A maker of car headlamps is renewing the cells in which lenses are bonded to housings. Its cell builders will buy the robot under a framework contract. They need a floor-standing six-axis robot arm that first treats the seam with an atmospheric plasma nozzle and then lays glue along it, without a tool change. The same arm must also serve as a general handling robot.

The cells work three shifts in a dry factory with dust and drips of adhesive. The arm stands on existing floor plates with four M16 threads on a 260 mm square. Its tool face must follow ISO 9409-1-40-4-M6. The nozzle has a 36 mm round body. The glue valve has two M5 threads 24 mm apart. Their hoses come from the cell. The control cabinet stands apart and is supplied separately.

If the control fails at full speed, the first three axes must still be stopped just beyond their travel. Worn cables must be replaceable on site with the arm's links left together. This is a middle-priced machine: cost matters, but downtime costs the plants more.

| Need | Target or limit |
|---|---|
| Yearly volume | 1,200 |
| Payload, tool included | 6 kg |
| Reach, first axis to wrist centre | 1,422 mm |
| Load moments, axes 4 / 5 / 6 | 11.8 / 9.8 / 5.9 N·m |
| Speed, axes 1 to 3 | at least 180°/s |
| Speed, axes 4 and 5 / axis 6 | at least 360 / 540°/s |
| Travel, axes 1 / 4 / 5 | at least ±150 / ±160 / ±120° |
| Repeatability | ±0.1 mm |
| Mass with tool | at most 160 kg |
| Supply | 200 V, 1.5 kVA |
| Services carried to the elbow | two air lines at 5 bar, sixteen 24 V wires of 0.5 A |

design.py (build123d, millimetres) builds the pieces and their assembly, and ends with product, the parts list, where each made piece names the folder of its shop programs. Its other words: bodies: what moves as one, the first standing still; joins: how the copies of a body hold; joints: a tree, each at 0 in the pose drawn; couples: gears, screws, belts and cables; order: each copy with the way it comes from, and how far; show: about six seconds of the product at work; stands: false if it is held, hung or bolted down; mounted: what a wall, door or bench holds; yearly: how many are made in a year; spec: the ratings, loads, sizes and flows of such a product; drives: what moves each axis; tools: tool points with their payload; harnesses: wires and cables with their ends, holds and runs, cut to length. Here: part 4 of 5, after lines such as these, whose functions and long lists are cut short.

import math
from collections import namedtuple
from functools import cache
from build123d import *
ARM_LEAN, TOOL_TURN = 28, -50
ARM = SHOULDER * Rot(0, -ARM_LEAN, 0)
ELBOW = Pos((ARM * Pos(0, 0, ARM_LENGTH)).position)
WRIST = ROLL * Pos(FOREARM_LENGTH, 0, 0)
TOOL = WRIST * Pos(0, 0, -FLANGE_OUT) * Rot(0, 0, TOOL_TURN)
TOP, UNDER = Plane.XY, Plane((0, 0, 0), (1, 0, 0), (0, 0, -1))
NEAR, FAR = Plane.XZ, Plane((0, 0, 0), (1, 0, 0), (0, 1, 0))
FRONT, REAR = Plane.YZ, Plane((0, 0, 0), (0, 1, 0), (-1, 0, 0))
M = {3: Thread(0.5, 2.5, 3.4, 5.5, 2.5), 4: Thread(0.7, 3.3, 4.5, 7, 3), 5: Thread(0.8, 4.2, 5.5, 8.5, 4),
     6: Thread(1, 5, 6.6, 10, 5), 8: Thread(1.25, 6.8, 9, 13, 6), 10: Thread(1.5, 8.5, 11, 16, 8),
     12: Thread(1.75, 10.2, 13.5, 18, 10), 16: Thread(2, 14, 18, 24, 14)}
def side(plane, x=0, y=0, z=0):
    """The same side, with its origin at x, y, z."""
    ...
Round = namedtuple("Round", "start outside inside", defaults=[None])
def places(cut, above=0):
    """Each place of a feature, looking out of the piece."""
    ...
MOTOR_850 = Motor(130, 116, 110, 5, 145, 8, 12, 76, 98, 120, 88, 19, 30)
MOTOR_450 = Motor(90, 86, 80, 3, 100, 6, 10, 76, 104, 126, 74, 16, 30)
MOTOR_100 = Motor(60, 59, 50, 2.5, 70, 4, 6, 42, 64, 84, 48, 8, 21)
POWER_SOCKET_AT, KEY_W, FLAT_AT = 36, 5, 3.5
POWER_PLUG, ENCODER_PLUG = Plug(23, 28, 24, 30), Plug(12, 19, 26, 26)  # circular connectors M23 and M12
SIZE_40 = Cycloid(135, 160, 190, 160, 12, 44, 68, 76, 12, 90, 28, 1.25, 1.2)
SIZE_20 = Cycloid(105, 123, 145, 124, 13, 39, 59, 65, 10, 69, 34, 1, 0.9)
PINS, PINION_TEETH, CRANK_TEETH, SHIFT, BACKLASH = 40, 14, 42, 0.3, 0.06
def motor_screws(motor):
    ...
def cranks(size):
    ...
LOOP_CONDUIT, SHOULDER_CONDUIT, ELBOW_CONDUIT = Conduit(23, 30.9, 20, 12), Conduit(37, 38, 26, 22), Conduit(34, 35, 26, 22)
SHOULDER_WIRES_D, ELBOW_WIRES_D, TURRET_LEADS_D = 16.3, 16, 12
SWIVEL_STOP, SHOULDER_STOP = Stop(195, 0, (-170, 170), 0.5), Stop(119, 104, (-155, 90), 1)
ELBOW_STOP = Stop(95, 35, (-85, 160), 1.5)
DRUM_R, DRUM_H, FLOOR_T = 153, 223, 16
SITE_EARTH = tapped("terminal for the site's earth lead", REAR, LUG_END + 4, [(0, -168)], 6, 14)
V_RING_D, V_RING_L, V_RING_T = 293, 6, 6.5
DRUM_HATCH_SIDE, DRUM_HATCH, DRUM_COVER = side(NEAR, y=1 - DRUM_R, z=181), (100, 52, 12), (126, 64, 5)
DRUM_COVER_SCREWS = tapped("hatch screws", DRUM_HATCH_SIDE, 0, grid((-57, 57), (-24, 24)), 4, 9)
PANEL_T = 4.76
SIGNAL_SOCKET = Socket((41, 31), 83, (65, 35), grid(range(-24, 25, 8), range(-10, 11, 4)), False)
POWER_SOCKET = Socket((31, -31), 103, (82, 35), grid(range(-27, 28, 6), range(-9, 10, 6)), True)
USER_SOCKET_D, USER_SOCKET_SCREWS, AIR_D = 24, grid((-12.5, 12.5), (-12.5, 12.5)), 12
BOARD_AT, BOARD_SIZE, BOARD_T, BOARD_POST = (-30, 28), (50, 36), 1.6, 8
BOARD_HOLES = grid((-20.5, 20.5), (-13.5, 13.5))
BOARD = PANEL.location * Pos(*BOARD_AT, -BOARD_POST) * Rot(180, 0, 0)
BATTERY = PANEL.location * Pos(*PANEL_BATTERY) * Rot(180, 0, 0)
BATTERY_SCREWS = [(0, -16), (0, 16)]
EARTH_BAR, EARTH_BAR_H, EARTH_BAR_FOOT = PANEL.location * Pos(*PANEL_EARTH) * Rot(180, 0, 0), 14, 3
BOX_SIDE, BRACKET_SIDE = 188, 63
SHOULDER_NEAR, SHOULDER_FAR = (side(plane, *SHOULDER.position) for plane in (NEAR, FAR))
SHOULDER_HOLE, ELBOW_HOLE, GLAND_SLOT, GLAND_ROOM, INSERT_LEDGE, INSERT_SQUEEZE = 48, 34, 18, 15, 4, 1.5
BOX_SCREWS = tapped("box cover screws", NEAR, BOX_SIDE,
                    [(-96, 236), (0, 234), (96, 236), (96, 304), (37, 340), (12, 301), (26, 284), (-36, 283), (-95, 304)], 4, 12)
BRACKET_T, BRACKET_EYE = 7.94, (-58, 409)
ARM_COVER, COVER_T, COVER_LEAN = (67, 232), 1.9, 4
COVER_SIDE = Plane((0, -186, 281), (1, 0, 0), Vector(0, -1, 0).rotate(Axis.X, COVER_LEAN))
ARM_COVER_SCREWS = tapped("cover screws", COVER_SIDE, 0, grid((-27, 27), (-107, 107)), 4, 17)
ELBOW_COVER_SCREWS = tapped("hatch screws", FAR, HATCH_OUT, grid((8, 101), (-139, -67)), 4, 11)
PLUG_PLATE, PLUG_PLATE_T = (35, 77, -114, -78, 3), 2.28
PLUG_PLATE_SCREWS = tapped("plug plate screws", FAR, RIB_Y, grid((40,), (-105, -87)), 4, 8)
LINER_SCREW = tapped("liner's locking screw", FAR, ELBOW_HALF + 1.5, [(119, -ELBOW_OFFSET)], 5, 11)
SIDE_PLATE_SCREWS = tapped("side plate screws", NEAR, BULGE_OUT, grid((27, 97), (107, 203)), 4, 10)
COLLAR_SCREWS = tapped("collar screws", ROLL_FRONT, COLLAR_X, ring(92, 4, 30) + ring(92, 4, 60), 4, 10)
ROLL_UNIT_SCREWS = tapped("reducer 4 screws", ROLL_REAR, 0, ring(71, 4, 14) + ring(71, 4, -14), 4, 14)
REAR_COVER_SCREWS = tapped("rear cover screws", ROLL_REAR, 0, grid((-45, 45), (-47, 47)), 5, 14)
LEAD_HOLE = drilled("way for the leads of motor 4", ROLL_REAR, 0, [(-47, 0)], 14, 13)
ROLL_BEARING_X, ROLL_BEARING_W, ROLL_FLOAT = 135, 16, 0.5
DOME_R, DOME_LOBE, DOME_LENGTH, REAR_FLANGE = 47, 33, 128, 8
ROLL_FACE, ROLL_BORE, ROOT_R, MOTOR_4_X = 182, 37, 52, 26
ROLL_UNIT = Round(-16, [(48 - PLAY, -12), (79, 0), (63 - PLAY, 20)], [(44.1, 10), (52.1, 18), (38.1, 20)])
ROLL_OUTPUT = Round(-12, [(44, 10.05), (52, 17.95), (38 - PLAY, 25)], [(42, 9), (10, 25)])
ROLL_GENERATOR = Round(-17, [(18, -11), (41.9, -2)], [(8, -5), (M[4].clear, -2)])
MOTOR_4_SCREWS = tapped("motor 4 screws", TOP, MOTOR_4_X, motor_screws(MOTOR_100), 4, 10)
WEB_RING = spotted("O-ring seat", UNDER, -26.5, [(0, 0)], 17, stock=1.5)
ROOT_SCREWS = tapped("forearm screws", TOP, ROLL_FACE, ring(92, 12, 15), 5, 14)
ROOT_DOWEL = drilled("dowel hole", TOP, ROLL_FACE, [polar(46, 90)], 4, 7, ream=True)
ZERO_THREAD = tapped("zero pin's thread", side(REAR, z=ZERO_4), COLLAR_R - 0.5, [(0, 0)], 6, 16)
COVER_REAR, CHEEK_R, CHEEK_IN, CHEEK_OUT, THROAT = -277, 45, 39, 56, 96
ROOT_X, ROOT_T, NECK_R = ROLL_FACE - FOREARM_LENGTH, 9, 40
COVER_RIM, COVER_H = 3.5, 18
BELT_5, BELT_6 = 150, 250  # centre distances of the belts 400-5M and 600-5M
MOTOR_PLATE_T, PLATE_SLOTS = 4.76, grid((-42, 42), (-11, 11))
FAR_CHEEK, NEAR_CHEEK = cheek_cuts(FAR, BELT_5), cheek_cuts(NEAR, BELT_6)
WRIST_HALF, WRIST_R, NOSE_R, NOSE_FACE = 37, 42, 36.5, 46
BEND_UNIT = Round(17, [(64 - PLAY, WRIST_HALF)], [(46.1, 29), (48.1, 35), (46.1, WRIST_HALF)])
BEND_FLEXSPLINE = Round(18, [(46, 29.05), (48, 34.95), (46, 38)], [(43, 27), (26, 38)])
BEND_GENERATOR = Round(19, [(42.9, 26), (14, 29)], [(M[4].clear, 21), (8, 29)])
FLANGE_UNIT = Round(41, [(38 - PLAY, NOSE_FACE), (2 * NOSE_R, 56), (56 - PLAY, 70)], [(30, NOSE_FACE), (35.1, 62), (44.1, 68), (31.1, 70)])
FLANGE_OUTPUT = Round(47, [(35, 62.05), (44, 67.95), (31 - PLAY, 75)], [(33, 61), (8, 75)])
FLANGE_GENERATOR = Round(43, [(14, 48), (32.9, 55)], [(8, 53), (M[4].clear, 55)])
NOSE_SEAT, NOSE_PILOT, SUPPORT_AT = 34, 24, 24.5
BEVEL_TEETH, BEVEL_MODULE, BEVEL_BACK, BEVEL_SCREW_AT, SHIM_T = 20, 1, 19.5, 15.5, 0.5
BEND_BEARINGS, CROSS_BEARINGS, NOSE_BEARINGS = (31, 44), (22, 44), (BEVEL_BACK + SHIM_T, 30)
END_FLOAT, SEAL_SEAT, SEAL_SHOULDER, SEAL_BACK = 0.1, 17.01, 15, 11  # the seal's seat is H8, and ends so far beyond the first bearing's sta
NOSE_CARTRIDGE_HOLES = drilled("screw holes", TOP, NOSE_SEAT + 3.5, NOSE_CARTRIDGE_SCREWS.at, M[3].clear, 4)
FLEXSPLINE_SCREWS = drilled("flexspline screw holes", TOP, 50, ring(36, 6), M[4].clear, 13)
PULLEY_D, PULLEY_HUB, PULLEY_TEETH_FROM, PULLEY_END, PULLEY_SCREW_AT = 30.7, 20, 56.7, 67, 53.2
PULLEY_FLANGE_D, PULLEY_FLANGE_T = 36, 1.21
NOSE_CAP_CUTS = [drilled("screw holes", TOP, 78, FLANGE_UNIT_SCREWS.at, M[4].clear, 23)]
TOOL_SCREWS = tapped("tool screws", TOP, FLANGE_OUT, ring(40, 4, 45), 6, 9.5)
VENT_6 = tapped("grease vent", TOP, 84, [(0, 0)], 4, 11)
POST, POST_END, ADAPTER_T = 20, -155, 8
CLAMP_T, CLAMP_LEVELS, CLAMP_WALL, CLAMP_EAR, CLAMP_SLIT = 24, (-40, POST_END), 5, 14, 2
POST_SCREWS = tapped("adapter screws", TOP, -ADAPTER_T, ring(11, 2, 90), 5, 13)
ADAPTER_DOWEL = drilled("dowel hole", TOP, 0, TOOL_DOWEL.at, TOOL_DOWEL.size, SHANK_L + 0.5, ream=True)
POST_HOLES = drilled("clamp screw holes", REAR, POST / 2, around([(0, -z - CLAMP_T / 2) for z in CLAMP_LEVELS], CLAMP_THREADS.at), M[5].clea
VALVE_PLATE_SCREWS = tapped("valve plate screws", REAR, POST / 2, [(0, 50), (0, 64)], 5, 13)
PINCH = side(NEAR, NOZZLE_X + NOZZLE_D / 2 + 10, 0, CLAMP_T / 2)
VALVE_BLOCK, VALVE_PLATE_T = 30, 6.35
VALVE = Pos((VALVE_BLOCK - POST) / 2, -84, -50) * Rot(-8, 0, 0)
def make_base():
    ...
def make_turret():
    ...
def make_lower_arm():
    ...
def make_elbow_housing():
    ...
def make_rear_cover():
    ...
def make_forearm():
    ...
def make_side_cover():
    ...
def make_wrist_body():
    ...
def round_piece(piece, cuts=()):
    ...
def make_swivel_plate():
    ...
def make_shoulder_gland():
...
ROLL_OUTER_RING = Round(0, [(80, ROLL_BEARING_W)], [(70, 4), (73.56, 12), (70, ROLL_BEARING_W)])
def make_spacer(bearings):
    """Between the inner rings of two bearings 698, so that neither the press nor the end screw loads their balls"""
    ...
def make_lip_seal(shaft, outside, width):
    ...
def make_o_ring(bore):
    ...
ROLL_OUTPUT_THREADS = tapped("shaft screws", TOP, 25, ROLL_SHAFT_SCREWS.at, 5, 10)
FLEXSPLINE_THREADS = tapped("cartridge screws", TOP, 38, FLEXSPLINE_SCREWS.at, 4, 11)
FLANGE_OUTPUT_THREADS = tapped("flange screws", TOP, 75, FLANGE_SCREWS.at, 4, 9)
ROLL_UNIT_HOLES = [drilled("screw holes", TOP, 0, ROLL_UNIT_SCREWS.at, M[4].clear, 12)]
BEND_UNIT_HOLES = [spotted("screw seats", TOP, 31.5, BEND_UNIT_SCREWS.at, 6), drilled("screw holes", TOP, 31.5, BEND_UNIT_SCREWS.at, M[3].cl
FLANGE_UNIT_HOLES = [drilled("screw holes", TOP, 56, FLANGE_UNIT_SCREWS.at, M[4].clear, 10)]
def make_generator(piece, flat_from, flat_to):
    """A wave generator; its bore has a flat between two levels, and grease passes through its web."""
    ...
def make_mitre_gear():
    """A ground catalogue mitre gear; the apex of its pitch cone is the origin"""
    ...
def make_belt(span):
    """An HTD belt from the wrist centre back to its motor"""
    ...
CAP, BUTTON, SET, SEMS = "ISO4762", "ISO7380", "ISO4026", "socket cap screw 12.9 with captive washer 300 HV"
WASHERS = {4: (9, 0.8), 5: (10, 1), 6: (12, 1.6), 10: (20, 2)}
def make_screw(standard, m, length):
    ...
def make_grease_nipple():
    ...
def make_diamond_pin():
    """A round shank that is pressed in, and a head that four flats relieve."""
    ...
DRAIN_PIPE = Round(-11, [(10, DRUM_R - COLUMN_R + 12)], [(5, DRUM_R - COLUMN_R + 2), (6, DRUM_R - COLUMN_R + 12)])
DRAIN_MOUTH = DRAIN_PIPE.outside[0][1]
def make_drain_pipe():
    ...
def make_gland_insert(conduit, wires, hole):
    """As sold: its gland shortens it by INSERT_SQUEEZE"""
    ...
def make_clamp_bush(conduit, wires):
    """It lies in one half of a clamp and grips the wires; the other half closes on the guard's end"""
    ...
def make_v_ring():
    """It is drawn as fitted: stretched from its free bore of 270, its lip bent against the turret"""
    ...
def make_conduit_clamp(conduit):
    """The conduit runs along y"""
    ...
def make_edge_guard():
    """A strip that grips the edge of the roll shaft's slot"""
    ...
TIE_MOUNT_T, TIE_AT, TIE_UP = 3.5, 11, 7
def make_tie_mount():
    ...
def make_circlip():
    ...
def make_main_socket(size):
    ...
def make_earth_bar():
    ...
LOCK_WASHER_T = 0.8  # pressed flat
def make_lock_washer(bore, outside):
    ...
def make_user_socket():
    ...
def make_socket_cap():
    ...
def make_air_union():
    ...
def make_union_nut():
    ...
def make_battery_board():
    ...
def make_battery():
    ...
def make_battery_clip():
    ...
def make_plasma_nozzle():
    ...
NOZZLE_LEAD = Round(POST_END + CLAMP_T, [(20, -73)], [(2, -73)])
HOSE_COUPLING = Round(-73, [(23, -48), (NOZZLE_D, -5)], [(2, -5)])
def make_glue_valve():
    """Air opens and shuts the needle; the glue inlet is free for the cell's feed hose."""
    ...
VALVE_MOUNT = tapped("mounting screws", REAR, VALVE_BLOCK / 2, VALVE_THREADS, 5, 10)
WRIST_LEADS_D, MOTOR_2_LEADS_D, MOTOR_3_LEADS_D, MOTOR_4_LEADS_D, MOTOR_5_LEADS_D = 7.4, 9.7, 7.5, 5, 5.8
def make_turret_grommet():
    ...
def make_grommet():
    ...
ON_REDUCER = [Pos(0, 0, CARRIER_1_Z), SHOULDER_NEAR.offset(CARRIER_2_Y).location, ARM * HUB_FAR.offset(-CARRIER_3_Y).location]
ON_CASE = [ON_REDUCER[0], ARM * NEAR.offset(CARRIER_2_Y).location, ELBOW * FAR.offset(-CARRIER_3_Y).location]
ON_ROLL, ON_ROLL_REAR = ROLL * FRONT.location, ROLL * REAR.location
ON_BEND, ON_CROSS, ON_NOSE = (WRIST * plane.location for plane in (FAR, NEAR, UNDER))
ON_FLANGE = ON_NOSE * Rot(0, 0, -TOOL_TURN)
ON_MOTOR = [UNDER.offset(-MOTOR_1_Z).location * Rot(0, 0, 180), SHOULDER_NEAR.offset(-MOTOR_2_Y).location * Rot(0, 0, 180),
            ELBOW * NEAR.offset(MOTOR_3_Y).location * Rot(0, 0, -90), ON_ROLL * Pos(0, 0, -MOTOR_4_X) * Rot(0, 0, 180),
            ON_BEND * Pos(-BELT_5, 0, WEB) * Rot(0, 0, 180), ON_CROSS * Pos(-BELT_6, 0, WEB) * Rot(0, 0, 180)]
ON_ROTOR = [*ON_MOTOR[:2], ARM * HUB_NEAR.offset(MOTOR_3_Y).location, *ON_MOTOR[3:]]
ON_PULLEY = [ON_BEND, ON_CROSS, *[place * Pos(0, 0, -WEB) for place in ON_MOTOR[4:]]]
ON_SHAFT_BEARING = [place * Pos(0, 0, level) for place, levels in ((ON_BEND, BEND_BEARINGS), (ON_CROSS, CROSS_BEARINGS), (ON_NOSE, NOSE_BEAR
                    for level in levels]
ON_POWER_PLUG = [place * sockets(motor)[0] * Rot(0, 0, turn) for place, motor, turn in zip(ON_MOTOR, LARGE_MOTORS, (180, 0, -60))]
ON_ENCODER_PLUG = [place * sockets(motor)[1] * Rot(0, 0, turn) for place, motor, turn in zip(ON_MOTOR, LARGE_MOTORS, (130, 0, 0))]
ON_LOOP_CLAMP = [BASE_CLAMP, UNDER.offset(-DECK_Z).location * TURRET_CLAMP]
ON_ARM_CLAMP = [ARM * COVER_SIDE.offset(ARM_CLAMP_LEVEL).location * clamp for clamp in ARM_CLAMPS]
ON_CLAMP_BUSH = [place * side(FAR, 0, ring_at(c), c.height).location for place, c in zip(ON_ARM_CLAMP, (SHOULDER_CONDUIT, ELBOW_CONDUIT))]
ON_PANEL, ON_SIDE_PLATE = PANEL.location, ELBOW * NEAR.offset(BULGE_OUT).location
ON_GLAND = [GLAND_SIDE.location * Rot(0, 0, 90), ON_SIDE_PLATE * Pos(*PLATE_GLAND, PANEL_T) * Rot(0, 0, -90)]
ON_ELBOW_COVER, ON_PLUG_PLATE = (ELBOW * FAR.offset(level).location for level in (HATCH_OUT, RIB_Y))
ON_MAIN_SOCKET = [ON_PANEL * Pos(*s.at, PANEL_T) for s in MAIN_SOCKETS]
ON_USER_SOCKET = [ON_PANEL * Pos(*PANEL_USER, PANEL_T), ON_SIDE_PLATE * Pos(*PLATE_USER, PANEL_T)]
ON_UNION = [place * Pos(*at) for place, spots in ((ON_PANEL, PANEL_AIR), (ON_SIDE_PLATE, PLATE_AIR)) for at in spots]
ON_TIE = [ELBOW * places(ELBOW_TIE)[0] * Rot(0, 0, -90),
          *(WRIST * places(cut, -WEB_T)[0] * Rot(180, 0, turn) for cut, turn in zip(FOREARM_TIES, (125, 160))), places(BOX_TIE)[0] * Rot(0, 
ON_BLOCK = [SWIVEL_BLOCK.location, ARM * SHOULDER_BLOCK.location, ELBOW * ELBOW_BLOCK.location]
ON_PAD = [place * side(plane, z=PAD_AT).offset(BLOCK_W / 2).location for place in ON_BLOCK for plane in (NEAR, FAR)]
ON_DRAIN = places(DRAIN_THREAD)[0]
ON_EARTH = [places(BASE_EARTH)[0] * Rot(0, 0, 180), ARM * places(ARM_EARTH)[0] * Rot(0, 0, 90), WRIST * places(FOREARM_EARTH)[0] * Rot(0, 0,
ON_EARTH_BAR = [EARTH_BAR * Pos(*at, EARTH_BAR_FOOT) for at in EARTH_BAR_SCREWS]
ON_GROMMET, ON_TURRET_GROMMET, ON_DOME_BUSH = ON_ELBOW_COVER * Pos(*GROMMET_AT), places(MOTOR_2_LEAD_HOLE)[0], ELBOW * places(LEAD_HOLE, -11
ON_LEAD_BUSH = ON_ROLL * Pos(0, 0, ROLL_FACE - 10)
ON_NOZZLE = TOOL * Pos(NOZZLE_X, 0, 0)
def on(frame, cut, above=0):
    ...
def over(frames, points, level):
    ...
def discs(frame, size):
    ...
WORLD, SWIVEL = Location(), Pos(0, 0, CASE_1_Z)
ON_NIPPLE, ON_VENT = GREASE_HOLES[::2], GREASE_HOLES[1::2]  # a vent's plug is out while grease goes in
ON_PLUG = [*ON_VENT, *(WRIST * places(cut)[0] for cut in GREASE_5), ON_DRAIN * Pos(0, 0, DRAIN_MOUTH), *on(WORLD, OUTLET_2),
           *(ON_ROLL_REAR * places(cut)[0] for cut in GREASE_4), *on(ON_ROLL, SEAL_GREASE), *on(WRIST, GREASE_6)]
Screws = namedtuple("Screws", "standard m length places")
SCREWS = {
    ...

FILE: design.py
    "User socket screw": Screws(CAP, 3, 6, over(ON_USER_SOCKET, USER_SOCKET_SCREWS, 2.5)),
    "Board screw": Screws(CAP, 3, 14, over([BOARD], BOARD_HOLES, BOARD_T)),
    "Battery clip screw": Screws(CAP, 3, 6, over([BATTERY], BATTERY_SCREWS, 2)),
    "Earth screw": Screws(CAP, 4, 8, over(ON_EARTH_BAR, [(0, 0)], LOCK_WASHER_T)),
    "Frame earth screw": Screws(CAP, 4, 8, over(ON_EARTH, [(0, 0)], LOCK_WASHER_T)),
    "Site earth screw": Screws(CAP, 6, 12, on(WORLD, SITE_EARTH, LOCK_WASHER_T)),
    "Tie mount screw": Screws(BUTTON, 4, 8, over(ON_TIE, [(0, 0)], TIE_MOUNT_T)),
    "Plug plate screw": Screws(CAP, 4, 8, on(ELBOW, PLUG_PLATE_SCREWS, PLUG_PLATE_T)),
    "Liner screw": Screws(CAP, 5, 25, on(ELBOW, LINER_SCREW)),
    "Drum cover screw": Screws(BUTTON, 4, 8, on(WORLD, DRUM_COVER_SCREWS, COVER_T)),

    "Elbow cover screw": Screws(BUTTON, 4, 10, on(ELBOW, ELBOW_COVER_SCREWS, COVER_T)),
    "Box cover screw": Screws(BUTTON, 4, 8, on(WORLD, BOX_SCREWS, COVER_T)),
    "Arm cover screw": Screws(BUTTON, 4, 10, on(ARM, ARM_COVER_SCREWS, COVER_T)),
    "Side plate screw": Screws(CAP, 4, 12, on(ELBOW, SIDE_PLATE_SCREWS, PANEL_T)),
    "Rear cover screw": Screws(CAP, 5, 16, on(ELBOW, REAR_COVER_SCREWS, REAR_FLANGE - 2)),
    "Roll unit screw": Screws(CAP, 4, 35, on(ELBOW, ROLL_UNIT_SCREWS, MOTOR_4_X)),
    "Roll motor screw": Screws(CAP, 4, 14, on(ON_ROLL_REAR, MOTOR_4_SCREWS, MOTOR_100.flange)),
    "Roll generator screw": Screws(CAP, 4, 10, [ON_ROLL * Pos(0, 0, ROLL_GENERATOR.outside[-1][1])]),
    "Wrist generator screw": Screws(CAP, 4, 10, [ON_BEND * UNDER.offset(-BEND_GENERATOR.start).location, ON_NOSE * Pos(0, 0, FLANGE_GENERATOR.outside[-1][1])]),
    "Nose cartridge screw": Screws(CAP, 3, 10, on(ON_NOSE, NOSE_CARTRIDGE_HOLES)),
    "Roll shaft screw": Screws(CAP, 5, 14, on(ON_ROLL, ROLL_OUTPUT_THREADS, 6)),
    "Collar screw": Screws(CAP, 4, 25, on(ELBOW, COLLAR_SCREWS, 17)),
    "Grease plug": Screws(BUTTON, 6, 8, ON_PLUG),
    "Zero plug screw": Screws(BUTTON, 6, 10, on(ON_ROLL, ZERO_THREAD)),
    "Forearm screw": Screws(SEMS, 5, 20, on(ON_ROLL, ROOT_SCREWS, ROOT_T + WASHERS[5][1])),
    "Side cover screw": Screws(BUTTON, 4, 12, on(WRIST, FAR_CHEEK[2], COVER_RIM) + on(WRIST, NEAR_CHEEK[2], COVER_RIM)),
    "Cartridge screw": Screws(CAP, 4, 10, on(WRIST, FAR_CHEEK[3], 4) + on(WRIST, NEAR_CHEEK[3], 4)),
    "Motor plate screw": Screws(SEMS, 4, 12, [place for cheek in (FAR_CHEEK, NEAR_CHEEK) for place in on(WRIST, cheek[4], MOTOR_PLATE_T + WASHERS[4][1])]),
    "Wrist motor screw": Screws(CAP, 4, 10, over([place * Rot(180, 0, 0) for place in ON_MOTOR[4:]], motor_screws(MOTOR_100), MOTOR_100.flange)),
    "Pulley screw": Screws(BUTTON, 4, 8, over(ON_PULLEY, [(0, 0)], PULLEY_END + PULLEY_FLANGE_T)),
    "Pulley set screw": Screws(SET, 3, 6, [place * side(FRONT, FLAT_AT + 6, 0, PULLEY_SCREW_AT).location for place in ON_PULLEY]),
    "Mitre set screw": Screws(SET, 3, 4, [place * side(FRONT, FLAT_AT + 4, 0, BEVEL_SCREW_AT).location for place in (ON_CROSS, ON_NOSE)]),
    "Bend unit screw": Screws(CAP, 3, 20, on(ON_BEND, BEND_UNIT_HOLES[0])),
    "Flexspline screw": Screws(CAP, 4, 20, on(ON_BEND, FLEXSPLINE_SCREWS)),
    "Nose screw": Screws(CAP, 4, 40, on(ON_NOSE, NOSE_CAP_CUTS[0])),
    "Flange screw": Screws(CAP, 4, 16, on(ON_FLANGE, FLANGE_OUTPUT_THREADS, 9)),
    "Flange vent screw": Screws(CAP, 4, 8, on(ON_FLANGE, VENT_6)),
    "Tool screw": Screws(CAP, 6, 16, on(ON_FLANGE, TOOL_SCREWS, ADAPTER_T)),
    "Post screw": Screws(CAP, 5, 16, on(TOOL, POST_SCREWS, 6)),
    "Nozzle clamp screw": Screws(CAP, 5, 30, on(TOOL, POST_HOLES)),
    "Pinch screw": Screws(CAP, 4, 14, [TOOL * Pos(0, 0, z) * PINCH.offset(CLAMP_EAR / 2).location for z in CLAMP_LEVELS]),
    "Valve plate screw": Screws(CAP, 5, 16, on(TOOL, VALVE_PLATE_SCREWS, VALVE_PLATE_T)),
    "Valve screw": Screws(CAP, 5, 14, on(TOOL * VALVE, VALVE_MOUNT, VALVE_PLATE_T)),
}


def at(frames, piece):
    return [frame * piece for frame in frames]


def screws(name):
    return at(SCREWS[name].places, make_screw(*SCREWS[name][:3]))


if __name__ == "__main__":
    assembly = Compound(children=[
        WORLD * make_base(),  # Base-1
        ON_DRAIN * make_drain_pipe(),  # Drain pipe-1
        ON_PANEL * make_connector_panel(),  # Connector panel-1
        ON_MAIN_SOCKET[0] * make_main_socket(SIGNAL_SOCKET),  # Encoder socket-1
        ON_MAIN_SOCKET[1] * make_main_socket(POWER_SOCKET),  # Power socket-1
        *at(ON_USER_SOCKET, make_user_socket()),  # User socket
        *at(ON_USER_SOCKET, make_socket_cap()),  # Socket cap
        *at(over(ON_UNION, [(0, 0)], PANEL_T), make_air_union()),  # Air union
        *at(ON_UNION, make_union_nut()),  # Union nut
        EARTH_BAR * make_earth_bar(),  # Earth bar-1
        *at(ON_EARTH + ON_EARTH_BAR, make_lock_washer(4.3, 8)),  # Earth washer
        places(SITE_EARTH)[0] * make_lock_washer(6.4, 11),  # Site earth washer-1
        DRUM_HATCH_SIDE.location * make_drum_cover(),  # Drum cover-1
        Pos(0, 0, DRUM_H - V_RING_L) * make_v_ring(),  # V-ring-1
        BOARD * make_battery_board(),  # Battery board-1
        *at(over([BOARD], BOARD_HOLES, -BOARD_POST), make_ring(3.2, 6, BOARD_POST)),  # Board spacer
        BATTERY * make_battery_clip(),  # Battery clip-1
        BATTERY * make_battery(),  # Battery-1
        *at(ON_LOOP_CLAMP, make_conduit_clamp(LOOP_CONDUIT)),  # Loop clamp

        WORLD * make_turret(),  # Turret-1
        SWIVEL * make_swivel_plate(),  # Swivel plate-1
        NEAR.offset(BOX_SIDE).location * make_box_cover(),  # Box cover-1
        *at([NEAR.offset(level).location for level in (BRACKET_SIDE, -BRACKET_SIDE - BRACKET_T)], make_lifting_bracket()),  # Lifting bracket
        ON_GLAND[0] * make_shoulder_gland(),  # Shoulder gland-1
        ON_GLAND[0] * make_gland_insert(SHOULDER_CONDUIT, SHOULDER_WIRES_D, SHOULDER_HOLE),  # Shoulder gland insert-1
        ON_TURRET_GROMMET * make_turret_grommet(),  # Turret grommet-1
        *at(ON_BLOCK, make_stop_block()),  # Stop block
        *at(ON_PAD, make_stop_pad()),  # Stop pad
        *at(ON_NIPPLE, make_grease_nipple()),  # Grease nipple

        ON_CASE[0] * make_case(SIZE_40, CASE_1_HOLES),  # Swivel reducer case-1
        ON_CASE[1] * make_case(SIZE_40, CASE_2_HOLES, ARM_LEAN),  # Shoulder reducer case-1
        *at(ON_REDUCER[:2], make_carrier(SIZE_40)),  # Carrier 40
        *at([place * Rot(0, 0, 90) for place in over(ON_REDUCER[:2], cranks(SIZE_40), 0)], make_crank(SIZE_40)),  # Crank gear 40
        *at(discs(ON_REDUCER[0], SIZE_40) + discs(ON_REDUCER[1], SIZE_40), make_cycloid_disc(SIZE_40)),  # Cycloid disc 40
        *at([place * Pos(0, 0, z) for place in ON_CASE[:2] for z in main_bearings(SIZE_40)], make_ring(123, 141, 10)),  # Main bearing 40
        *at(over(ON_CASE[:2], [(0, 0)], SIZE_40.start), make_lip_seal(135, 145, 7)),  # Reducer seal 40
        *at(over(ON_CASE[:2], [(0, 0)], o_ring_level(SIZE_40)), make_o_ring(SIZE_40.pilot - 3.4)),  # O-ring 40
        ON_CASE[2] * make_case(SIZE_20, CASE_3_HOLES, ARM_LEAN),  # Elbow reducer case-1
        ON_REDUCER[2] * make_carrier(SIZE_20),  # Carrier 20-1
        *at([place * Rot(0, 0, 90) for place in over(ON_REDUCER[2:], cranks(SIZE_20), 0)], make_crank(SIZE_20)),  # Crank gear 20
        *at(discs(ON_REDUCER[2], SIZE_20), make_cycloid_disc(SIZE_20)),  # Cycloid disc 20
        *at([ON_CASE[2] * Pos(0, 0, z) for z in main_bearings(SIZE_20)], make_ring(93, 111, 10)),  # Main bearing 20
        ON_CASE[2] * Pos(0, 0, SIZE_20.start) * make_lip_seal(105, 115, 7),  # Reducer seal 20-1
        ON_CASE[2] * Pos(0, 0, o_ring_level(SIZE_20)) * make_o_ring(SIZE_20.pilot - 3.4),  # O-ring 20-1

        *at(ON_MOTOR[0:3:2], make_stator(MOTOR_450)),  # Stator 450 W
        *at(ON_ROTOR[0:3:2], make_rotor(MOTOR_450)),  # Rotor 450 W
        *at(ON_MOTOR[0:3:2], make_brake(MOTOR_450)),  # Brake 450 W
        *at(ON_MOTOR[0:3:2], make_encoder(MOTOR_450)),  # Encoder 450 W
        ON_MOTOR[1] * make_stator(MOTOR_850),  # Stator 850 W-1
        ON_ROTOR[1] * make_rotor(MOTOR_850),  # Rotor 850 W-1
        ON_MOTOR[1] * make_brake(MOTOR_850),  # Brake 850 W-1
        ON_MOTOR[1] * make_encoder(MOTOR_850),  # Encoder 850 W-1
        *at(ON_MOTOR[3:], make_stator(MOTOR_100)),  # Stator 100 W
        *at(ON_ROTOR[3:], make_rotor(MOTOR_100)),  # Rotor 100 W
        *at(ON_MOTOR[3:], make_brake(MOTOR_100)),  # Brake 100 W
        *at(ON_MOTOR[3:], make_encoder(MOTOR_100)),  # Encoder 100 W
        *at(ON_POWER_PLUG, make_plug(POWER_PLUG)),  # Power plug
        *at(ON_ENCODER_PLUG, make_plug(ENCODER_PLUG)),  # Encoder plug
        ON_ROTOR[0] * make_swivel_gear(),  # Swivel gear-1
        ON_ROTOR[1] * make_shoulder_gear(),  # Shoulder gear-1
        ON_ROTOR[2] * make_elbow_gear(),  # Elbow gear-1

        ARM * make_lower_arm(),  # Lower arm-1
        ARM * COVER_SIDE.location * make_arm_cover(),  # Arm cover-1
        ON_ARM_CLAMP[0] * make_conduit_clamp(SHOULDER_CONDUIT),  # Shoulder clamp-1
        ON_ARM_CLAMP[1] * make_conduit_clamp(ELBOW_CONDUIT),  # Elbow clamp-1
        ON_CLAMP_BUSH[0] * make_clamp_bush(SHOULDER_CONDUIT, SHOULDER_WIRES_D),  # Shoulder clamp bush-1
        ON_CLAMP_BUSH[1] * make_clamp_bush(ELBOW_CONDUIT, ELBOW_WIRES_D),  # Elbow clamp bush-1

        ELBOW * make_elbow_housing(),  # Elbow housing-1
        ON_SIDE_PLATE * make_side_plate(),  # Side plate-1
        ON_GLAND[1] * make_elbow_gland(),  # Elbow gland-1
        ON_GLAND[1] * make_gland_insert(ELBOW_CONDUIT, ELBOW_WIRES_D, ELBOW_HOLE),  # Elbow gland insert-1
        *at(ON_TIE, make_tie_mount()),  # Tie mount
        ON_PLUG_PLATE * make_plug_plate(),  # Plug plate-1
        ON_ELBOW_COVER * make_elbow_cover(),  # Elbow cover-1
        ON_GROMMET * make_grommet(),  # Grommet-1
        ON_DOME_BUSH * make_ring(MOTOR_4_LEADS_D, LEAD_HOLE.size + 0.3, 10),  # Dome bush-1
        ON_ROLL_REAR * make_rear_cover(),  # Rear cover-1
        ON_ROLL_REAR * make_roll_adapter(),  # Roll adapter-1
        ON_ROLL * round_piece(ROLL_UNIT, ROLL_UNIT_HOLES),  # Roll circular spline-1
        ON_ROLL * round_piece(ROLL_OUTPUT, [ROLL_OUTPUT_THREADS]),  # Roll flexspline-1
        ON_ROLL * Rot(0, 0, 180) * make_generator(ROLL_GENERATOR, -17, -5),  # Roll wave generator-1
        ON_ROLL * make_roll_shaft(),  # Roll shaft-1
        ON_ROLL * make_roll_liner(),  # Roll liner-1
        on(ON_ROLL, WEB_RING, WEB_RING.depth / 2)[0] * make_o_ring(13),  # Web O-ring-1
        ON_ROLL * make_edge_guard(),  # Edge guard-1
        ON_ROLL * Pos(0, 0, ROLL_BEARING_X) * round_piece(ROLL_INNER_RING),  # Roll bearing inner-1
        ON_ROLL * Pos(0, 0, ROLL_BEARING_X) * round_piece(ROLL_OUTER_RING),  # Roll bearing outer-1
        ON_ROLL * Pos(0, 0, ROLL_BEARING_X) * make_circlip(),  # Circlip-1
        ON_ROLL * make_roll_collar(),  # Roll collar-1
        ON_ROLL * Pos(0, 0, 157) * make_lip_seal(55, 72, 8),  # Roll seal-1
        ON_LEAD_BUSH * make_ring(WRIST_LEADS_D, ROLL_BORE + 0.3, 12),  # Lead bush-1

        WRIST * make_forearm(),  # Forearm-1
        on(ON_ROLL, ROOT_DOWEL, -6)[0] * round_piece(Round(0, [(ROOT_DOWEL.size, 10)])),  # Forearm dowel-1
        *at([ON_BEND * Pos(0, 0, CHEEK_OUT), ON_CROSS * Pos(0, 0, CHEEK_OUT)], make_side_cover()),  # Side cover
        *at(ON_MOTOR[4:], make_motor_plate()),  # Motor plate
        *at(ON_PULLEY, make_pulley()),  # Pulley
        *at(over(ON_PULLEY, [(0, 0)], PULLEY_END), make_pulley_flange()),  # Pulley flange
        ON_BEND * make_belt(BELT_5),  # Bend belt-1
        ON_CROSS * make_belt(BELT_6),  # Flange belt-1
        ON_BEND * make_bend_cartridge(),  # Bend cartridge-1
        ON_CROSS * make_cross_cartridge(),  # Cross cartridge-1
        ON_NOSE * make_nose_cartridge(),  # Nose cartridge-1
        ON_BEND * make_bend_shaft(),  # Bend shaft-1
        ON_CROSS * make_cross_shaft(),  # Cross shaft-1
        ON_NOSE * make_nose_shaft(),  # Nose shaft-1
        *at(ON_SHAFT_BEARING, make_ring(8, 11.5, 6)),  # Shaft bearing inner
        *at(ON_SHAFT_BEARING, make_ring(11.56, 19, 6)),  # Shaft bearing outer
        ON_BEND * make_spacer(BEND_BEARINGS),  # Bend spacer-1
        ON_CROSS * make_spacer(CROSS_BEARINGS),  # Cross spacer-1
        ON_NOSE * make_spacer(NOSE_BEARINGS),  # Nose spacer-1
        *at(over(ON_SHAFT_BEARING[0:3:2], [(0, 0)], SEAL_BACK - 4), make_lip_seal(11, 17, 4)),  # Shaft seal
        *at([ON_CROSS, ON_NOSE], make_mitre_gear()),  # Mitre gear
        *at(over([ON_CROSS, ON_NOSE], [(0, 0)], BEVEL_BACK), make_ring(8.1, 11, SHIM_T)),  # Mitre shim

        WRIST * make_wrist_body(),  # Wrist body-1
        ON_CROSS * Pos(0, 0, SUPPORT_AT) * make_ring(25, 28.8, 7),  # Support bearing inner-1
        ON_CROSS * Pos(0, 0, SUPPORT_AT) * make_ring(28.86, 37, 7),  # Support bearing outer-1
        ON_CROSS * Pos(0, 0, WRIST_HALF - 5) * make_lip_seal(25, 37, 5),  # Bend seal-1
        ON_BEND * round_piece(BEND_UNIT, BEND_UNIT_HOLES),  # Bend circular spline-1
        ON_BEND * round_piece(BEND_FLEXSPLINE, [FLEXSPLINE_THREADS]),  # Bend flexspline-1
        ON_BEND * make_generator(BEND_GENERATOR, 21, 27.5),  # Bend wave generator-1
        ON_NOSE * round_piece(FLANGE_UNIT, FLANGE_UNIT_HOLES),  # Flange circular spline-1
        ON_FLANGE * round_piece(FLANGE_OUTPUT, [FLANGE_OUTPUT_THREADS]),  # Flange flexspline-1
        ON_NOSE * make_generator(FLANGE_GENERATOR, 44.5, 53),  # Flange wave generator-1
        ON_NOSE * make_nose_cap(),  # Nose cap-1
        ON_NOSE * Pos(0, 0, 74) * make_lip_seal(40, 47, 4),  # Flange seal-1
        ON_FLANGE * make_tool_flange(),  # Tool flange-1

        TOOL * make_tool_adapter(),  # Tool adapter-1
        on(TOOL, ADAPTER_DOWEL)[0] * make_diamond_pin(),  # Tool dowel-1
        TOOL * make_tool_post(),  # Tool post-1
        *at([TOOL * Pos(0, 0, z) for z in CLAMP_LEVELS], make_nozzle_clamp()),  # Nozzle clamp
        ON_NOZZLE * make_plasma_nozzle(),  # Plasma nozzle-1
        ON_NOZZLE * round_piece(NOZZLE_LEAD),  # Nozzle lead-1
        ON_NOZZLE * round_piece(HOSE_COUPLING),  # Hose coupling-1
        TOOL * REAR.offset(POST / 2).location * make_valve_plate(),  # Valve plate-1
        TOOL * VALVE * make_glue_valve(),  # Glue valve-1

        *screws("Carrier screw"),  # Carrier screw
        *screws("Swivel case screw"),  # Swivel case screw
        *screws("Stop block screw"),  # Stop block screw
        *screws("Motor screw M6"),  # Motor screw M6
        *screws("Motor screw M8"),  # Motor screw M8
        *screws("Swivel gear screw"),  # Swivel gear screw
        *screws("Shoulder gear screw"),  # Shoulder gear screw
        *screws("Elbow gear screw"),  # Elbow gear screw
        *screws("Shoulder screw"),  # Shoulder screw
        *screws("Shoulder pad screw"),  # Shoulder pad screw
        *screws("Blanking screw"),  # Blanking screw
        *screws("Elbow screw"),  # Elbow screw
        *screws("Elbow case screw"),  # Elbow case screw
        *screws("Bracket screw"),  # Bracket screw
        *screws("Conduit clamp screw"),  # Conduit clamp screw
        *screws("Turret gland screw"),  # Turret gland screw
        *screws("Elbow gland screw"),  # Elbow gland screw
        *screws("Panel screw"),  # Panel screw
        *screws("Main socket screw"),  # Main socket screw
        *screws("User socket screw"),  # User socket screw
        *screws("Board screw"),  # Board screw
        *screws("Battery clip screw"),  # Battery clip screw
        *screws("Earth screw"),  # Earth screw
        *screws("Frame earth screw"),  # Frame earth screw
        *screws("Site earth screw"),  # Site earth screw
        *screws("Tie mount screw"),  # Tie mount screw
        *screws("Plug plate screw"),  # Plug plate screw
        *screws("Liner screw"),  # Liner screw
        *screws("Drum cover screw"),  # Drum cover screw
        *screws("Elbow cover screw"),  # Elbow cover screw
        *screws("Box cover screw"),  # Box cover screw
        *screws("Arm cover screw"),  # Arm cover screw
        *screws("Side plate screw"),  # Side plate screw
        *screws("Rear cover screw"),  # Rear cover screw
        *screws("Roll unit screw"),  # Roll unit screw
        *screws("Roll motor screw"),  # Roll motor screw
        *screws("Roll generator screw"),  # Roll generator screw
        *screws("Wrist generator screw"),  # Wrist generator screw
        *screws("Nose cartridge screw"),  # Nose cartridge screw
        *screws("Roll shaft screw"),  # Roll shaft screw
        *screws("Collar screw"),  # Collar screw
        *screws("Grease plug"),  # Grease plug
        *screws("Zero plug screw"),  # Zero plug screw
        *screws("Forearm screw"),  # Forearm screw
        *screws("Side cover screw"),  # Side cover screw
        *screws("Cartridge screw"),  # Cartridge screw
        *screws("Motor plate screw"),  # Motor plate screw
        *screws("Wrist motor screw"),  # Wrist motor screw
        *screws("Pulley screw"),  # Pulley screw
        *screws("Pulley set screw"),  # Pulley set screw
        *screws("Mitre set screw"),  # Mitre set screw
        *screws("Bend unit screw"),  # Bend unit screw
        *screws("Flexspline screw"),  # Flexspline screw
        *screws("Nose screw"),  # Nose screw
        *screws("Flange screw"),  # Flange screw
        *screws("Flange vent screw"),  # Flange vent screw
        *screws("Tool screw"),  # Tool screw
        *screws("Post screw"),  # Post screw
        *screws("Nozzle clamp screw"),  # Nozzle clamp screw
        *screws("Pinch screw"),  # Pinch screw
        *screws("Valve plate screw"),  # Valve plate screw
        *screws("Valve screw"),  # Valve screw
    ])


# ---------------------------------------------------------------- the list of pieces
# The foundry heat-treats the A356 castings to T6 before they are machined; their routes leave that out
BLUE, CAST, ALLOY, SHEET = "#1d4fc4 paint", "aluminium A356", "aluminium 6061-T6", "steel DC01"


def made(material, finish, *names):
    return {name: {"folder": name.lower().replace(" ", "_"), "material": material, "finish": finish} for name in names}


def bought(name, material, finish, grams, threads=(), **more):
    return {"bought": name, "material": material, "finish": finish, "grams": grams, "threads": list(threads), **more}


def point(frame, x=0, y=0, z=0):
    return [round(v, 3) for v in (frame * Pos(x, y, z)).position]


def heading(frame, x=0, y=0, z=0):
    return [round(v, 6) for v in (frame * Pos(x, y, z)).position - frame.position]


def thread(d, pitch, start, end, frame=WORLD, male=False):
    return {"male": male, "d": d, "pitch": pitch, "from": point(frame, z=start), "to": point(frame, z=end)}


def threads(cut):
    return [thread(cut.size, M[cut.size].pitch, 0, -cut.depth, place) for place in places(cut)]


RATED_AMPS = {850: 8, 450: 4.8, 100: 0.9}


def servomotor(watts, motor, torque, stator, rotor, brake, encoder):
    top = 6000 if motor is MOTOR_100 else 4500
    name = f"AC servo motor 200 V {watts} W {torque} N m {RATED_AMPS[watts]} A, wound for {top} rpm, with shaft seal, 24 V brake and absolute encoder"
    plugs = [[] if motor is MOTOR_100 else [thread(plug.thread, 1, 0, 9, place, True)] for plug, place in zip((POWER_PLUG, ENCODER_PLUG), sockets(motor))]
    return {f"Stator {watts} W": bought(name, "steel", "black paint", stator, plugs[0]),
            f"Rotor {watts} W": bought(name, "steel", "steel", rotor, threads(shaft_thread(motor))),
            f"Brake {watts} W": bought(name, "steel", "black paint", brake),
            f"Encoder {watts} W": bought(name, "PBT-GF30", "black plastic", encoder, plugs[1])}


def strain_wave(axis, size, ratio, output, *grams):
    name = f"strain wave reducer size {size} ratio {ratio} with sealed crossed roller bearing"
    return {f"{axis} circular spline": bought(name, "steel", BLUE if axis == "Flange" else "steel", grams[0]),
            f"{axis} flexspline": bought(name, "steel", "steel", grams[1], threads(output)),
            f"{axis} wave generator": bought(name, "steel", "steel", grams[2])}


CYCLOID_40, CYCLOID_20 = (f"two-stage cycloidal reducer size {size} ratio 121, {torque} N m" for size, torque in ((40, 412), (20, 167)))
CYCLOID_40 += ", case holes to order: 16 x 9 on 175 for the swivel, 16 x M6 on 172 to drawing for the shoulder"
NOZZLE = "atmospheric plasma nozzle with lead and hose coupling"
PIECES = {
    **made("ductile iron", BLUE, "Base", "Turret"),
    **made(CAST, BLUE, "Lower arm", "Elbow housing", "Rear cover", "Forearm", "Wrist body"),
    **made("aluminium A380", BLUE, "Side cover"),
    **made(ALLOY, BLUE, "Roll collar", "Nose cap", "Shoulder gland", "Elbow gland"),
    **made(ALLOY, "aluminium", "Swivel plate", "Roll adapter", "Pulley", "Tool adapter", "Tool post", "Nozzle clamp", "Valve plate"),
    **made("steel C45", "steel", "Roll shaft", "Bend cartridge", "Cross cartridge", "Nose cartridge", "Bend shaft", "Cross shaft", "Nose shaft", "Tool flange"),
    **made("case-hardening steel 16MnCr5", "steel", "Swivel gear", "Shoulder gear", "Elbow gear"),
    **made(SHEET, BLUE, "Box cover", "Arm cover", "Drum cover", "Elbow cover"),
    **made("mild steel S235", BLUE, "Connector panel", "Side plate"),
    **made(SHEET, "zinc steel", "Pulley flange", "Plug plate"),
    **made("mild steel S235", "zinc steel", "Motor plate"),
    **made("mild steel S235", "#e3bd0b paint", "Lifting bracket"),
    **made("alloy steel 42CrMo4", "blackened steel", "Stop block"),
    **made("rubber", "black rubber", "Stop pad"),
    **made("acetal (POM)", "white plastic", "Roll liner"),
    **made("FR4", "green plastic", "Battery board"),
    **servomotor(850, MOTOR_850, 5.39, 3700, 1400, 1100, 300),
    **servomotor(450, MOTOR_450, 2.86, 1900, 750, 650, 200),
    **servomotor(100, MOTOR_100, 0.32, 350, 150, 170, 40),
    "Swivel reducer case": bought(CYCLOID_40, "steel", "steel", 3900),
    "Shoulder reducer case": bought(CYCLOID_40, "steel", BLUE, 3900, threads(CASE_2_HOLES)),
    "Carrier 40": bought(CYCLOID_40, "steel", "steel", 3200, threads(carrier_threads(SIZE_40))),
    "Crank gear 40": bought(CYCLOID_40, "steel", "steel", 230),
    "Cycloid disc 40": bought(CYCLOID_40, "steel", "steel", 600),
    "Main bearing 40": bought(CYCLOID_40, "steel", "steel", 270),
    "Elbow reducer case": bought(CYCLOID_20, "steel", BLUE, 1900),
    "Carrier 20": bought(CYCLOID_20, "steel", "steel", 1400, threads(carrier_threads(SIZE_20))),
    "Crank gear 20": bought(CYCLOID_20, "steel", "steel", 160),
    "Cycloid disc 20": bought(CYCLOID_20, "steel", "steel", 350),
    "Main bearing 20": bought(CYCLOID_20, "steel", "steel", 190),

    **strain_wave("Roll", 17, 80, ROLL_OUTPUT_THREADS, 440, 180, 60),
    **strain_wave("Bend", "17 flat", 80, FLEXSPLINE_THREADS, 220, 110, 60),
    **strain_wave("Flange", 14, 50, FLANGE_OUTPUT_THREADS, 360, 120, 40),
    "Reducer seal 40": bought("lip seal 135x145x7", "rubber NBR", "black rubber", 20),
    "Reducer seal 20": bought("lip seal 105x115x7", "rubber NBR", "black rubber", 15),
    "Roll seal": bought("lip seal 55x72x8", "rubber NBR", "black rubber", 15),
    "Flange seal": bought("lip seal 40x47x4", "rubber NBR", "black rubber", 4),
    "Bend seal": bought("lip seal 25x37x5", "rubber NBR", "black rubber", 4),
    "Shaft seal": bought("lip seal 11x17x4", "rubber NBR", "black rubber", 1),
    "V-ring": bought("V-ring seal VL-300, for seats of 290 to 310", "rubber NBR", "black rubber", 40),
    "Web O-ring": {"bought": "ORING 13x2"},
    "O-ring 40": {"bought": "ORING 156.6x2"},
    "O-ring 20": {"bought": "ORING 120.6x2"},
    "Roll bearing inner": bought("ball bearing 6010-2RS 50x80x16", "steel", "steel", 140),
    "Roll bearing outer": bought("ball bearing 6010-2RS 50x80x16", "steel", "steel", 120),
    "Shaft bearing inner": {"bought": "BEARING 698"},
    "Shaft bearing outer": {"bought": "BEARING 698"},
    **{f"{name} spacer": bought(f"ground bearing spacer 8x11x{second - first - 6:g}", "steel", "steel", round(0.34 * (second - first - 6), 1))
       for name, (first, second) in (("Bend", BEND_BEARINGS), ("Cross", CROSS_BEARINGS), ("Nose", NOSE_BEARINGS))},
    "Support bearing inner": {"bought": "BEARING 6805"},
    "Support bearing outer": {"bought": "BEARING 6805"},
    "Circlip": bought("circlip DIN 471 50x2", "spring steel", "blackened steel", 10, flexible=True),
    "Mitre gear": bought("ground mitre bevel gear module 1, 20 teeth, hardened", "steel", "steel", 15,
                         [thread(3, 0.5, 4, 8, side(FRONT, z=BEVEL_SCREW_AT).location)]),
    "Mitre shim": bought("shim ring 8x11x0.5, from a set of 0.2 to 0.8", "steel", "steel", 0.2),
    "Bend belt": bought("toothed belt HTD 400-5M-9", "rubber CR", "black rubber", 14),
    "Flange belt": bought("toothed belt HTD 600-5M-9", "rubber CR", "black rubber", 21),
    "Grease nipple": bought("grease nipple DIN 71412 A M6", "steel", BLUE, 3, [thread(6, 1, 0, -5.5, male=True)]),
    "Drain pipe": bought("grease extension pipe M10x90 with M6 port", "steel", "zinc steel", 50,
                         [thread(10, M[10].pitch, 0, DRAIN_PIPE.start, male=True), thread(6, M[6].pitch, DRAIN_MOUTH, DRAIN_PIPE.inside[0][1])]),
    "Power plug": bought("angled circular motor plug M23, 6 poles, 600 V 20 A", "zinc", "dark grey paint", 70, [thread(POWER_PLUG.thread, 1, 0, 9.5)]),
    "Encoder plug": bought("angled circular encoder plug M12, 8 poles", "zinc", "dark grey paint", 35, [thread(ENCODER_PLUG.thread, 1, 0, 9.5)]),
    "Encoder socket": bought("heavy-duty bulkhead socket 10B, 42 female crimp contacts, 250 V 10 A", "aluminium", "grey paint", 150),
    "Power socket": bought("heavy-duty bulkhead socket 16B, 40 male crimp contacts and leading earth contacts, 500 V 16 A", "aluminium", "grey paint", 200),
    "User socket": bought("circular flange socket, 17 poles", "aluminium", "black paint", 30, [thread(27, 1, 7, 16, male=True)]),
    "Socket cap": bought("screw-on dust cap for circular socket", "PA6", "black plastic", 7, [thread(27, 1, 7, 16)]),
    "Air union": bought("push-in bulkhead union for 6 mm hose", "brass", BLUE, 18, [thread(AIR_D, 1, 0, -14, male=True)]),
    "Union nut": bought("bulkhead lock nut M12x1", "brass", "steel", 3, [thread(AIR_D, 1, 0, -4)]),
    "Earth bar": bought("earth bar with 10 spring terminals for 0.08 to 2.5 mm2", "brass", "brass", 45),
    "Earth washer": bought("serrated lock washer DIN 6798 A 4.3", "spring steel", "zinc steel", 0.2),
    "Site earth washer": bought("serrated lock washer DIN 6798 A 6.4", "spring steel", "zinc steel", 0.4),
    "Board spacer": bought("spacer sleeve 3.2x6x8", "brass", "brass", 1.3),
    "Battery": bought("lithium battery pack 3.6 V 3.6 Ah, not rechargeable, with fuse and lead", "PVC", "grey plastic", 26),
    "Battery clip": bought("snap clip for a 17 mm cell", "PA6", "white plastic", 3),
    "Loop clamp": bought("conduit clamp NW 23 with hinged lid", "PA6", "black plastic", 10),
    "Shoulder clamp": bought("harness clamp 38 with hinged lid", "PA6", "black plastic", 19),
    "Elbow clamp": bought("harness clamp 35 with hinged lid", "PA6", "black plastic", 19),
    "Shoulder clamp bush": bought("slit clamp insert 38 for cables of 16", "rubber NBR", "black rubber", 13),
    "Elbow clamp bush": bought("slit clamp insert 35 for cables of 16", "rubber NBR", "black rubber", 11),
    "Shoulder gland insert": bought("slit conduit end grommet 38 for cables of 16", "rubber NBR", "black rubber", 38),
    "Elbow gland insert": bought("slit conduit end grommet 35 for cables of 16", "rubber NBR", "black rubber", 14),
    "Tie mount": bought("screw-on cable tie mount", "PA6", "white plastic", 1),
    "Grommet": bought("slit cable grommet 7x14", "rubber", "black rubber", 1.5),
    "Turret grommet": bought("slit cable grommet 10x46", "rubber", "black rubber", 20),
    "Dome bush": bought("slit cable bush 14", "rubber", "black rubber", 1.4),
    "Edge guard": bought("edge protection strip, 120 long", "rubber", "black rubber", 1.3),
    "Lead bush": bought("slit cable bush 37", "rubber", "black rubber", 15),
    "Forearm dowel": {"bought": "ISO2338 4x10"},
    "Tool dowel": bought("diamond locating pin, hardened, shank 6 r6 x 5, head 5.98 x 6", "steel", "steel", 2.2),
    "Plasma nozzle": bought(NOZZLE, "stainless steel", "stainless steel", 480),
    "Nozzle lead": bought(NOZZLE, "PA6", "#e8643c plastic", 40),
    "Hose coupling": bought(NOZZLE, "aluminium", "light grey paint", 110),
    "Glue valve": bought("pneumatic needle dispensing valve, 6 bar", "aluminium", "stainless steel", 520, threads(VALVE_MOUNT)),
    **{name: {"bought": f"{s.standard} M{s.m}x{s.length}"} for name, s in SCREWS.items()},
}
PIECES.update({name: bought(PIECES[name]["bought"], "steel", "blackened steel", round(make_screw(*s[:3]).volume * 0.00785, 1),
                            [thread(s.m, M[s.m].pitch, -WASHERS[s.m][1] - M[s.m].pitch, -s.length, male=True)])
               for name, s in SCREWS.items() if s.standard == SEMS})
for painted in ("Shoulder", "Shoulder pad", "Elbow", "Elbow case", "Turret gland", "Elbow gland",
                "Box cover", "Arm cover", "Side plate", "Rear cover", "Forearm", "Side cover", "Drum cover", "Elbow cover", "Blanking", "Zero plug"):
    PIECES[f"{painted} screw"]["finish"] = BLUE
PIECES["Grease plug"]["finish"] = BLUE
for dark in ("Bracket", "Nose", "Tool"):
    PIECES[f"{dark} screw"]["finish"] = "blackened steel"


def copies(*items):
    """Copies by name: "Pulley-2" is one, ("Pulley", 1, 4) a run of them, and a screw's bare name all of its kind."""
    runs = [(item, 1, len(SCREWS[item].places)) if item in SCREWS else item for item in items]
    return [name for run in runs for name in ([run] if isinstance(run, str) else [f"{run[0]}-{k}" for k in range(run[1], run[2] + 1)])]


def motor_frame(watts, k):
    return [f"{part} {watts} W-{k}" for part in ("Stator", "Brake", "Encoder")]


def plugs(k):
    return [f"Power plug-{k}", f"Encoder plug-{k}"]


def stop_block(k):
    return copies(f"Stop block-{k}", ("Stop pad", 2 * k - 1, 2 * k), ("Stop block screw", 2 * k - 1, 2 * k))


BODIES = {
    "base": ["Base-1"],
    "turret": copies("Turret-1", "Swivel plate-1", "Box cover-1", ("Lifting bracket", 1, 2), "Shoulder gland-1", "Loop clamp-2", "Grease nipple-1", "Grease plug-1",
                     "Swivel reducer case-1", ("Main bearing 40", 1, 2), "Reducer seal 40-1", "O-ring 40-1", "Carrier 40-2", *motor_frame(450, 1),
                     *motor_frame(850, 1), *plugs(1), *plugs(2), ("Carrier screw", 7, 12), "Swivel case screw", *stop_block(1), ("Motor screw M6", 1, 4),
                     "Motor screw M8", "Bracket screw", ("Conduit clamp screw", 3, 4), "Turret gland screw", "Box cover screw",
                     "Shoulder gland insert-1", "Turret grommet-1", "Tie mount-4", "Tie mount screw-4", "Grease plug-7", ("Blanking screw", 6, 7)),
    "lower arm": copies("Lower arm-1", "Arm cover-1", "Shoulder clamp-1", "Elbow clamp-1", "Grease nipple-2", ("Grease plug", 2, 3), "Shoulder reducer case-1",
                        ("Main bearing 40", 3, 4), "Reducer seal 40-2", "O-ring 40-2", "Carrier 20-1", "Shoulder screw", "Shoulder pad screw", "Elbow screw",
                        ("Conduit clamp screw", 5, 8), "Arm cover screw", "Earth washer-2", "Frame earth screw-2", *stop_block(2), ("Blanking screw", 1, 5),
                        "Shoulder clamp bush-1", "Elbow clamp bush-1"),
    "elbow housing": copies("Elbow housing-1", *stop_block(3), "Side plate-1", "Tie mount-1", "Grommet-1", "Rear cover-1", "Roll adapter-1", "Elbow gland-1",
                            "User socket-2", "Socket cap-2", ("Air union", 3, 4), ("Union nut", 3, 4), "Grease nipple-3", "Elbow reducer case-1",
                            ("Main bearing 20", 1, 2), "Reducer seal 20-1", "O-ring 20-1", *motor_frame(450, 2), *plugs(3), *motor_frame(100, 1),
                            "Roll circular spline-1", "Roll bearing outer-1", "Roll collar-1", "Roll seal-1", ("Motor screw M6", 5, 8), "Elbow case screw",
                            "Elbow gland screw", ("User socket screw", 5, 8), "Tie mount screw-1", "Side plate screw", "Rear cover screw", "Roll unit screw",
                            "Roll motor screw", "Collar screw", "Zero plug screw", "Elbow gland insert-1", "Dome bush-1", ("Grease plug", 8, 10),
                            "Roll liner-1", "Liner screw", "Plug plate-1", "Plug plate screw", "Elbow cover-1", "Elbow cover screw"),
    "forearm": copies("Forearm-1", "Roll shaft-1", "Roll flexspline-1", "Roll bearing inner-1", "Circlip-1", "Lead bush-1", ("Side cover", 1, 2),
                      ("Motor plate", 1, 2), *motor_frame(100, 2), *motor_frame(100, 3), "Bend belt-1", "Flange belt-1", "Bend cartridge-1", "Cross cartridge-1",
                      ("Shaft bearing outer", 1, 4), "Support bearing inner-1", "Bend flexspline-1", "Roll shaft screw", "Forearm screw", "Side cover screw",
                      "Cartridge screw", "Motor plate screw", "Wrist motor screw", "Flexspline screw", "Forearm dowel-1", "Web O-ring-1",
                      "Edge guard-1", ("Tie mount", 2, 3), ("Tie mount screw", 2, 3), ("Shaft seal", 1, 2), "Earth washer-3", "Frame earth screw-3"),
    "wrist": copies("Wrist body-1", "Nose cartridge-1", ("Shaft bearing outer", 5, 6), "Support bearing outer-1", "Bend circular spline-1",
                    "Flange circular spline-1", "Nose cap-1", "Flange seal-1", "Bend unit screw", "Nose screw", ("Grease plug", 4, 5), "Bend seal-1",
                    "Nose cartridge screw", "Grease plug-11"),
    "flange": copies("Tool flange-1", "Flange flexspline-1", "Tool adapter-1", "Tool dowel-1", "Tool post-1", ("Nozzle clamp", 1, 2), "Plasma nozzle-1",
                     "Nozzle lead-1", "Hose coupling-1", "Valve plate-1", "Glue valve-1", "Flange screw", "Tool screw", "Post screw", "Nozzle clamp screw",
                     "Pinch screw", "Valve plate screw", "Valve screw", "Flange vent screw"),
    "rotor 1": ["Rotor 450 W-1", "Swivel gear-1", "Swivel gear screw-1"],
    "rotor 2": ["Rotor 850 W-1", "Shoulder gear-1", "Shoulder gear screw-1"],
    "rotor 3": ["Rotor 450 W-2", "Elbow gear-1", "Elbow gear screw-1"],
    "rotor 4": ["Rotor 100 W-1", "Roll wave generator-1", "Roll generator screw-1"],
    "nose shaft": copies("Nose shaft-1", "Nose spacer-1", "Flange wave generator-1", "Mitre gear-2", "Mitre set screw-2", ("Shaft bearing inner", 5, 6),
                         "Mitre shim-2", "Wrist generator screw-2"),
    "bend shaft": copies("Bend shaft-1", "Bend spacer-1", "Bend wave generator-1", ("Shaft bearing inner", 1, 2), "Wrist generator screw-1"),
    "cross shaft": copies("Cross shaft-1", "Cross spacer-1", "Mitre gear-1", "Mitre set screw-1", ("Shaft bearing inner", 3, 4), "Mitre shim-1"),
    "rotor 5": ["Rotor 100 W-2"],
    "rotor 6": ["Rotor 100 W-3"],
}
for k, body in enumerate(("bend shaft", "cross shaft", "rotor 5", "rotor 6"), 1):
    BODIES[body] += [f"{name}-{k}" for name in ("Pulley", "Pulley flange", "Pulley screw", "Pulley set screw")]


# ---------------------------------------------------------------- axes and gearing
def hinge(name, on_body, moves, frame, *limits):
    joint = {"name": name, "type": "hinge", "on": on_body, "moves": moves, "at": point(frame), "axis": heading(frame, z=1)}
    return {**joint, "range": list(limits)} if limits else joint


def couple(follows, drive, ratio, *between, **more):
    return {"follows": follows, "drive": drive, "ratio": ratio, "between": list(between), **more}


# Ranges count from the pose as drawn. The elbow's is against the lower arm; with the shoulder's it spans +250 to -240 against the ground.
# They are the bare robot's: the controller keeps this tool clear of base, shoulder and forearm.
JOINTS = [
    hinge("swivel", "base", "turret", ON_REDUCER[0] * Pos(0, 0, 45), *SWIVEL_STOP.travel),
    hinge("shoulder", "turret", "lower arm", SHOULDER_FAR.offset(-60).location, *(ARM_LEAN - end for end in SHOULDER_STOP.travel[::-1])),
    hinge("elbow", "lower arm", "elbow housing", ELBOW * NEAR.offset(80).location, *(ARM_LEAN + end for end in ELBOW_STOP.travel)),
    hinge("roll", "elbow housing", "forearm", ON_ROLL * Pos(0, 0, ROLL_BEARING_X + ROLL_BEARING_W / 2), -180, 180),
    hinge("bend", "forearm", "wrist", ON_CROSS, -45, 225),
    hinge("twist", "wrist", "flange", ON_NOSE * Pos(0, 0, 65), -360, 360),
    hinge("rotor 1", "turret", "rotor 1", ON_MOTOR[0]),
    hinge("rotor 2", "turret", "rotor 2", ON_MOTOR[1]),
    hinge("rotor 3", "elbow housing", "rotor 3", ON_MOTOR[2]),
    hinge("rotor 4", "elbow housing", "rotor 4", ON_MOTOR[3]),
    hinge("rotor 5", "forearm", "rotor 5", ON_MOTOR[4]),
    hinge("rotor 6", "forearm", "rotor 6", ON_MOTOR[5]),
    hinge("bend shaft", "forearm", "bend shaft", ON_SHAFT_BEARING[1]),
    # The cross shaft's bearings sit in the forearm; its turn is counted against the wrist, which has the same axis
    hinge("cross shaft", "wrist", "cross shaft", ON_SHAFT_BEARING[3]),
    hinge("nose shaft", "wrist", "nose shaft", ON_SHAFT_BEARING[5]),
]
COUPLES = [
    couple("rotor 4", "roll", -80, "Roll wave generator-1", "Roll flexspline-1", unit=True),
    couple("bend shaft", "bend", -81, "Bend wave generator-1", "Bend circular spline-1", unit=True),
    {"follows": "rotor 5", "drive": "bend shaft", "between": ["Pulley-3", "Pulley-1"], "belt": "Bend belt-1"},
    couple("nose shaft", "twist", -50, "Flange wave generator-1", "Flange flexspline-1", unit=True),
    couple("cross shaft", "nose shaft", -1, "Mitre gear-1", "Mitre gear-2"),
    # Rotor 6 also turns by the bend's angle, which this couple leaves out
    {"follows": "rotor 6", "drive": "cross shaft", "between": ["Pulley-4", "Pulley-2"], "belt": "Flange belt-1"},
]
# The cranks ride in the carrier. Where the motor stands on the case, its rotor makes one turn more for each turn of the axis.
SPUR = CRANK_TEETH / PINION_TEETH
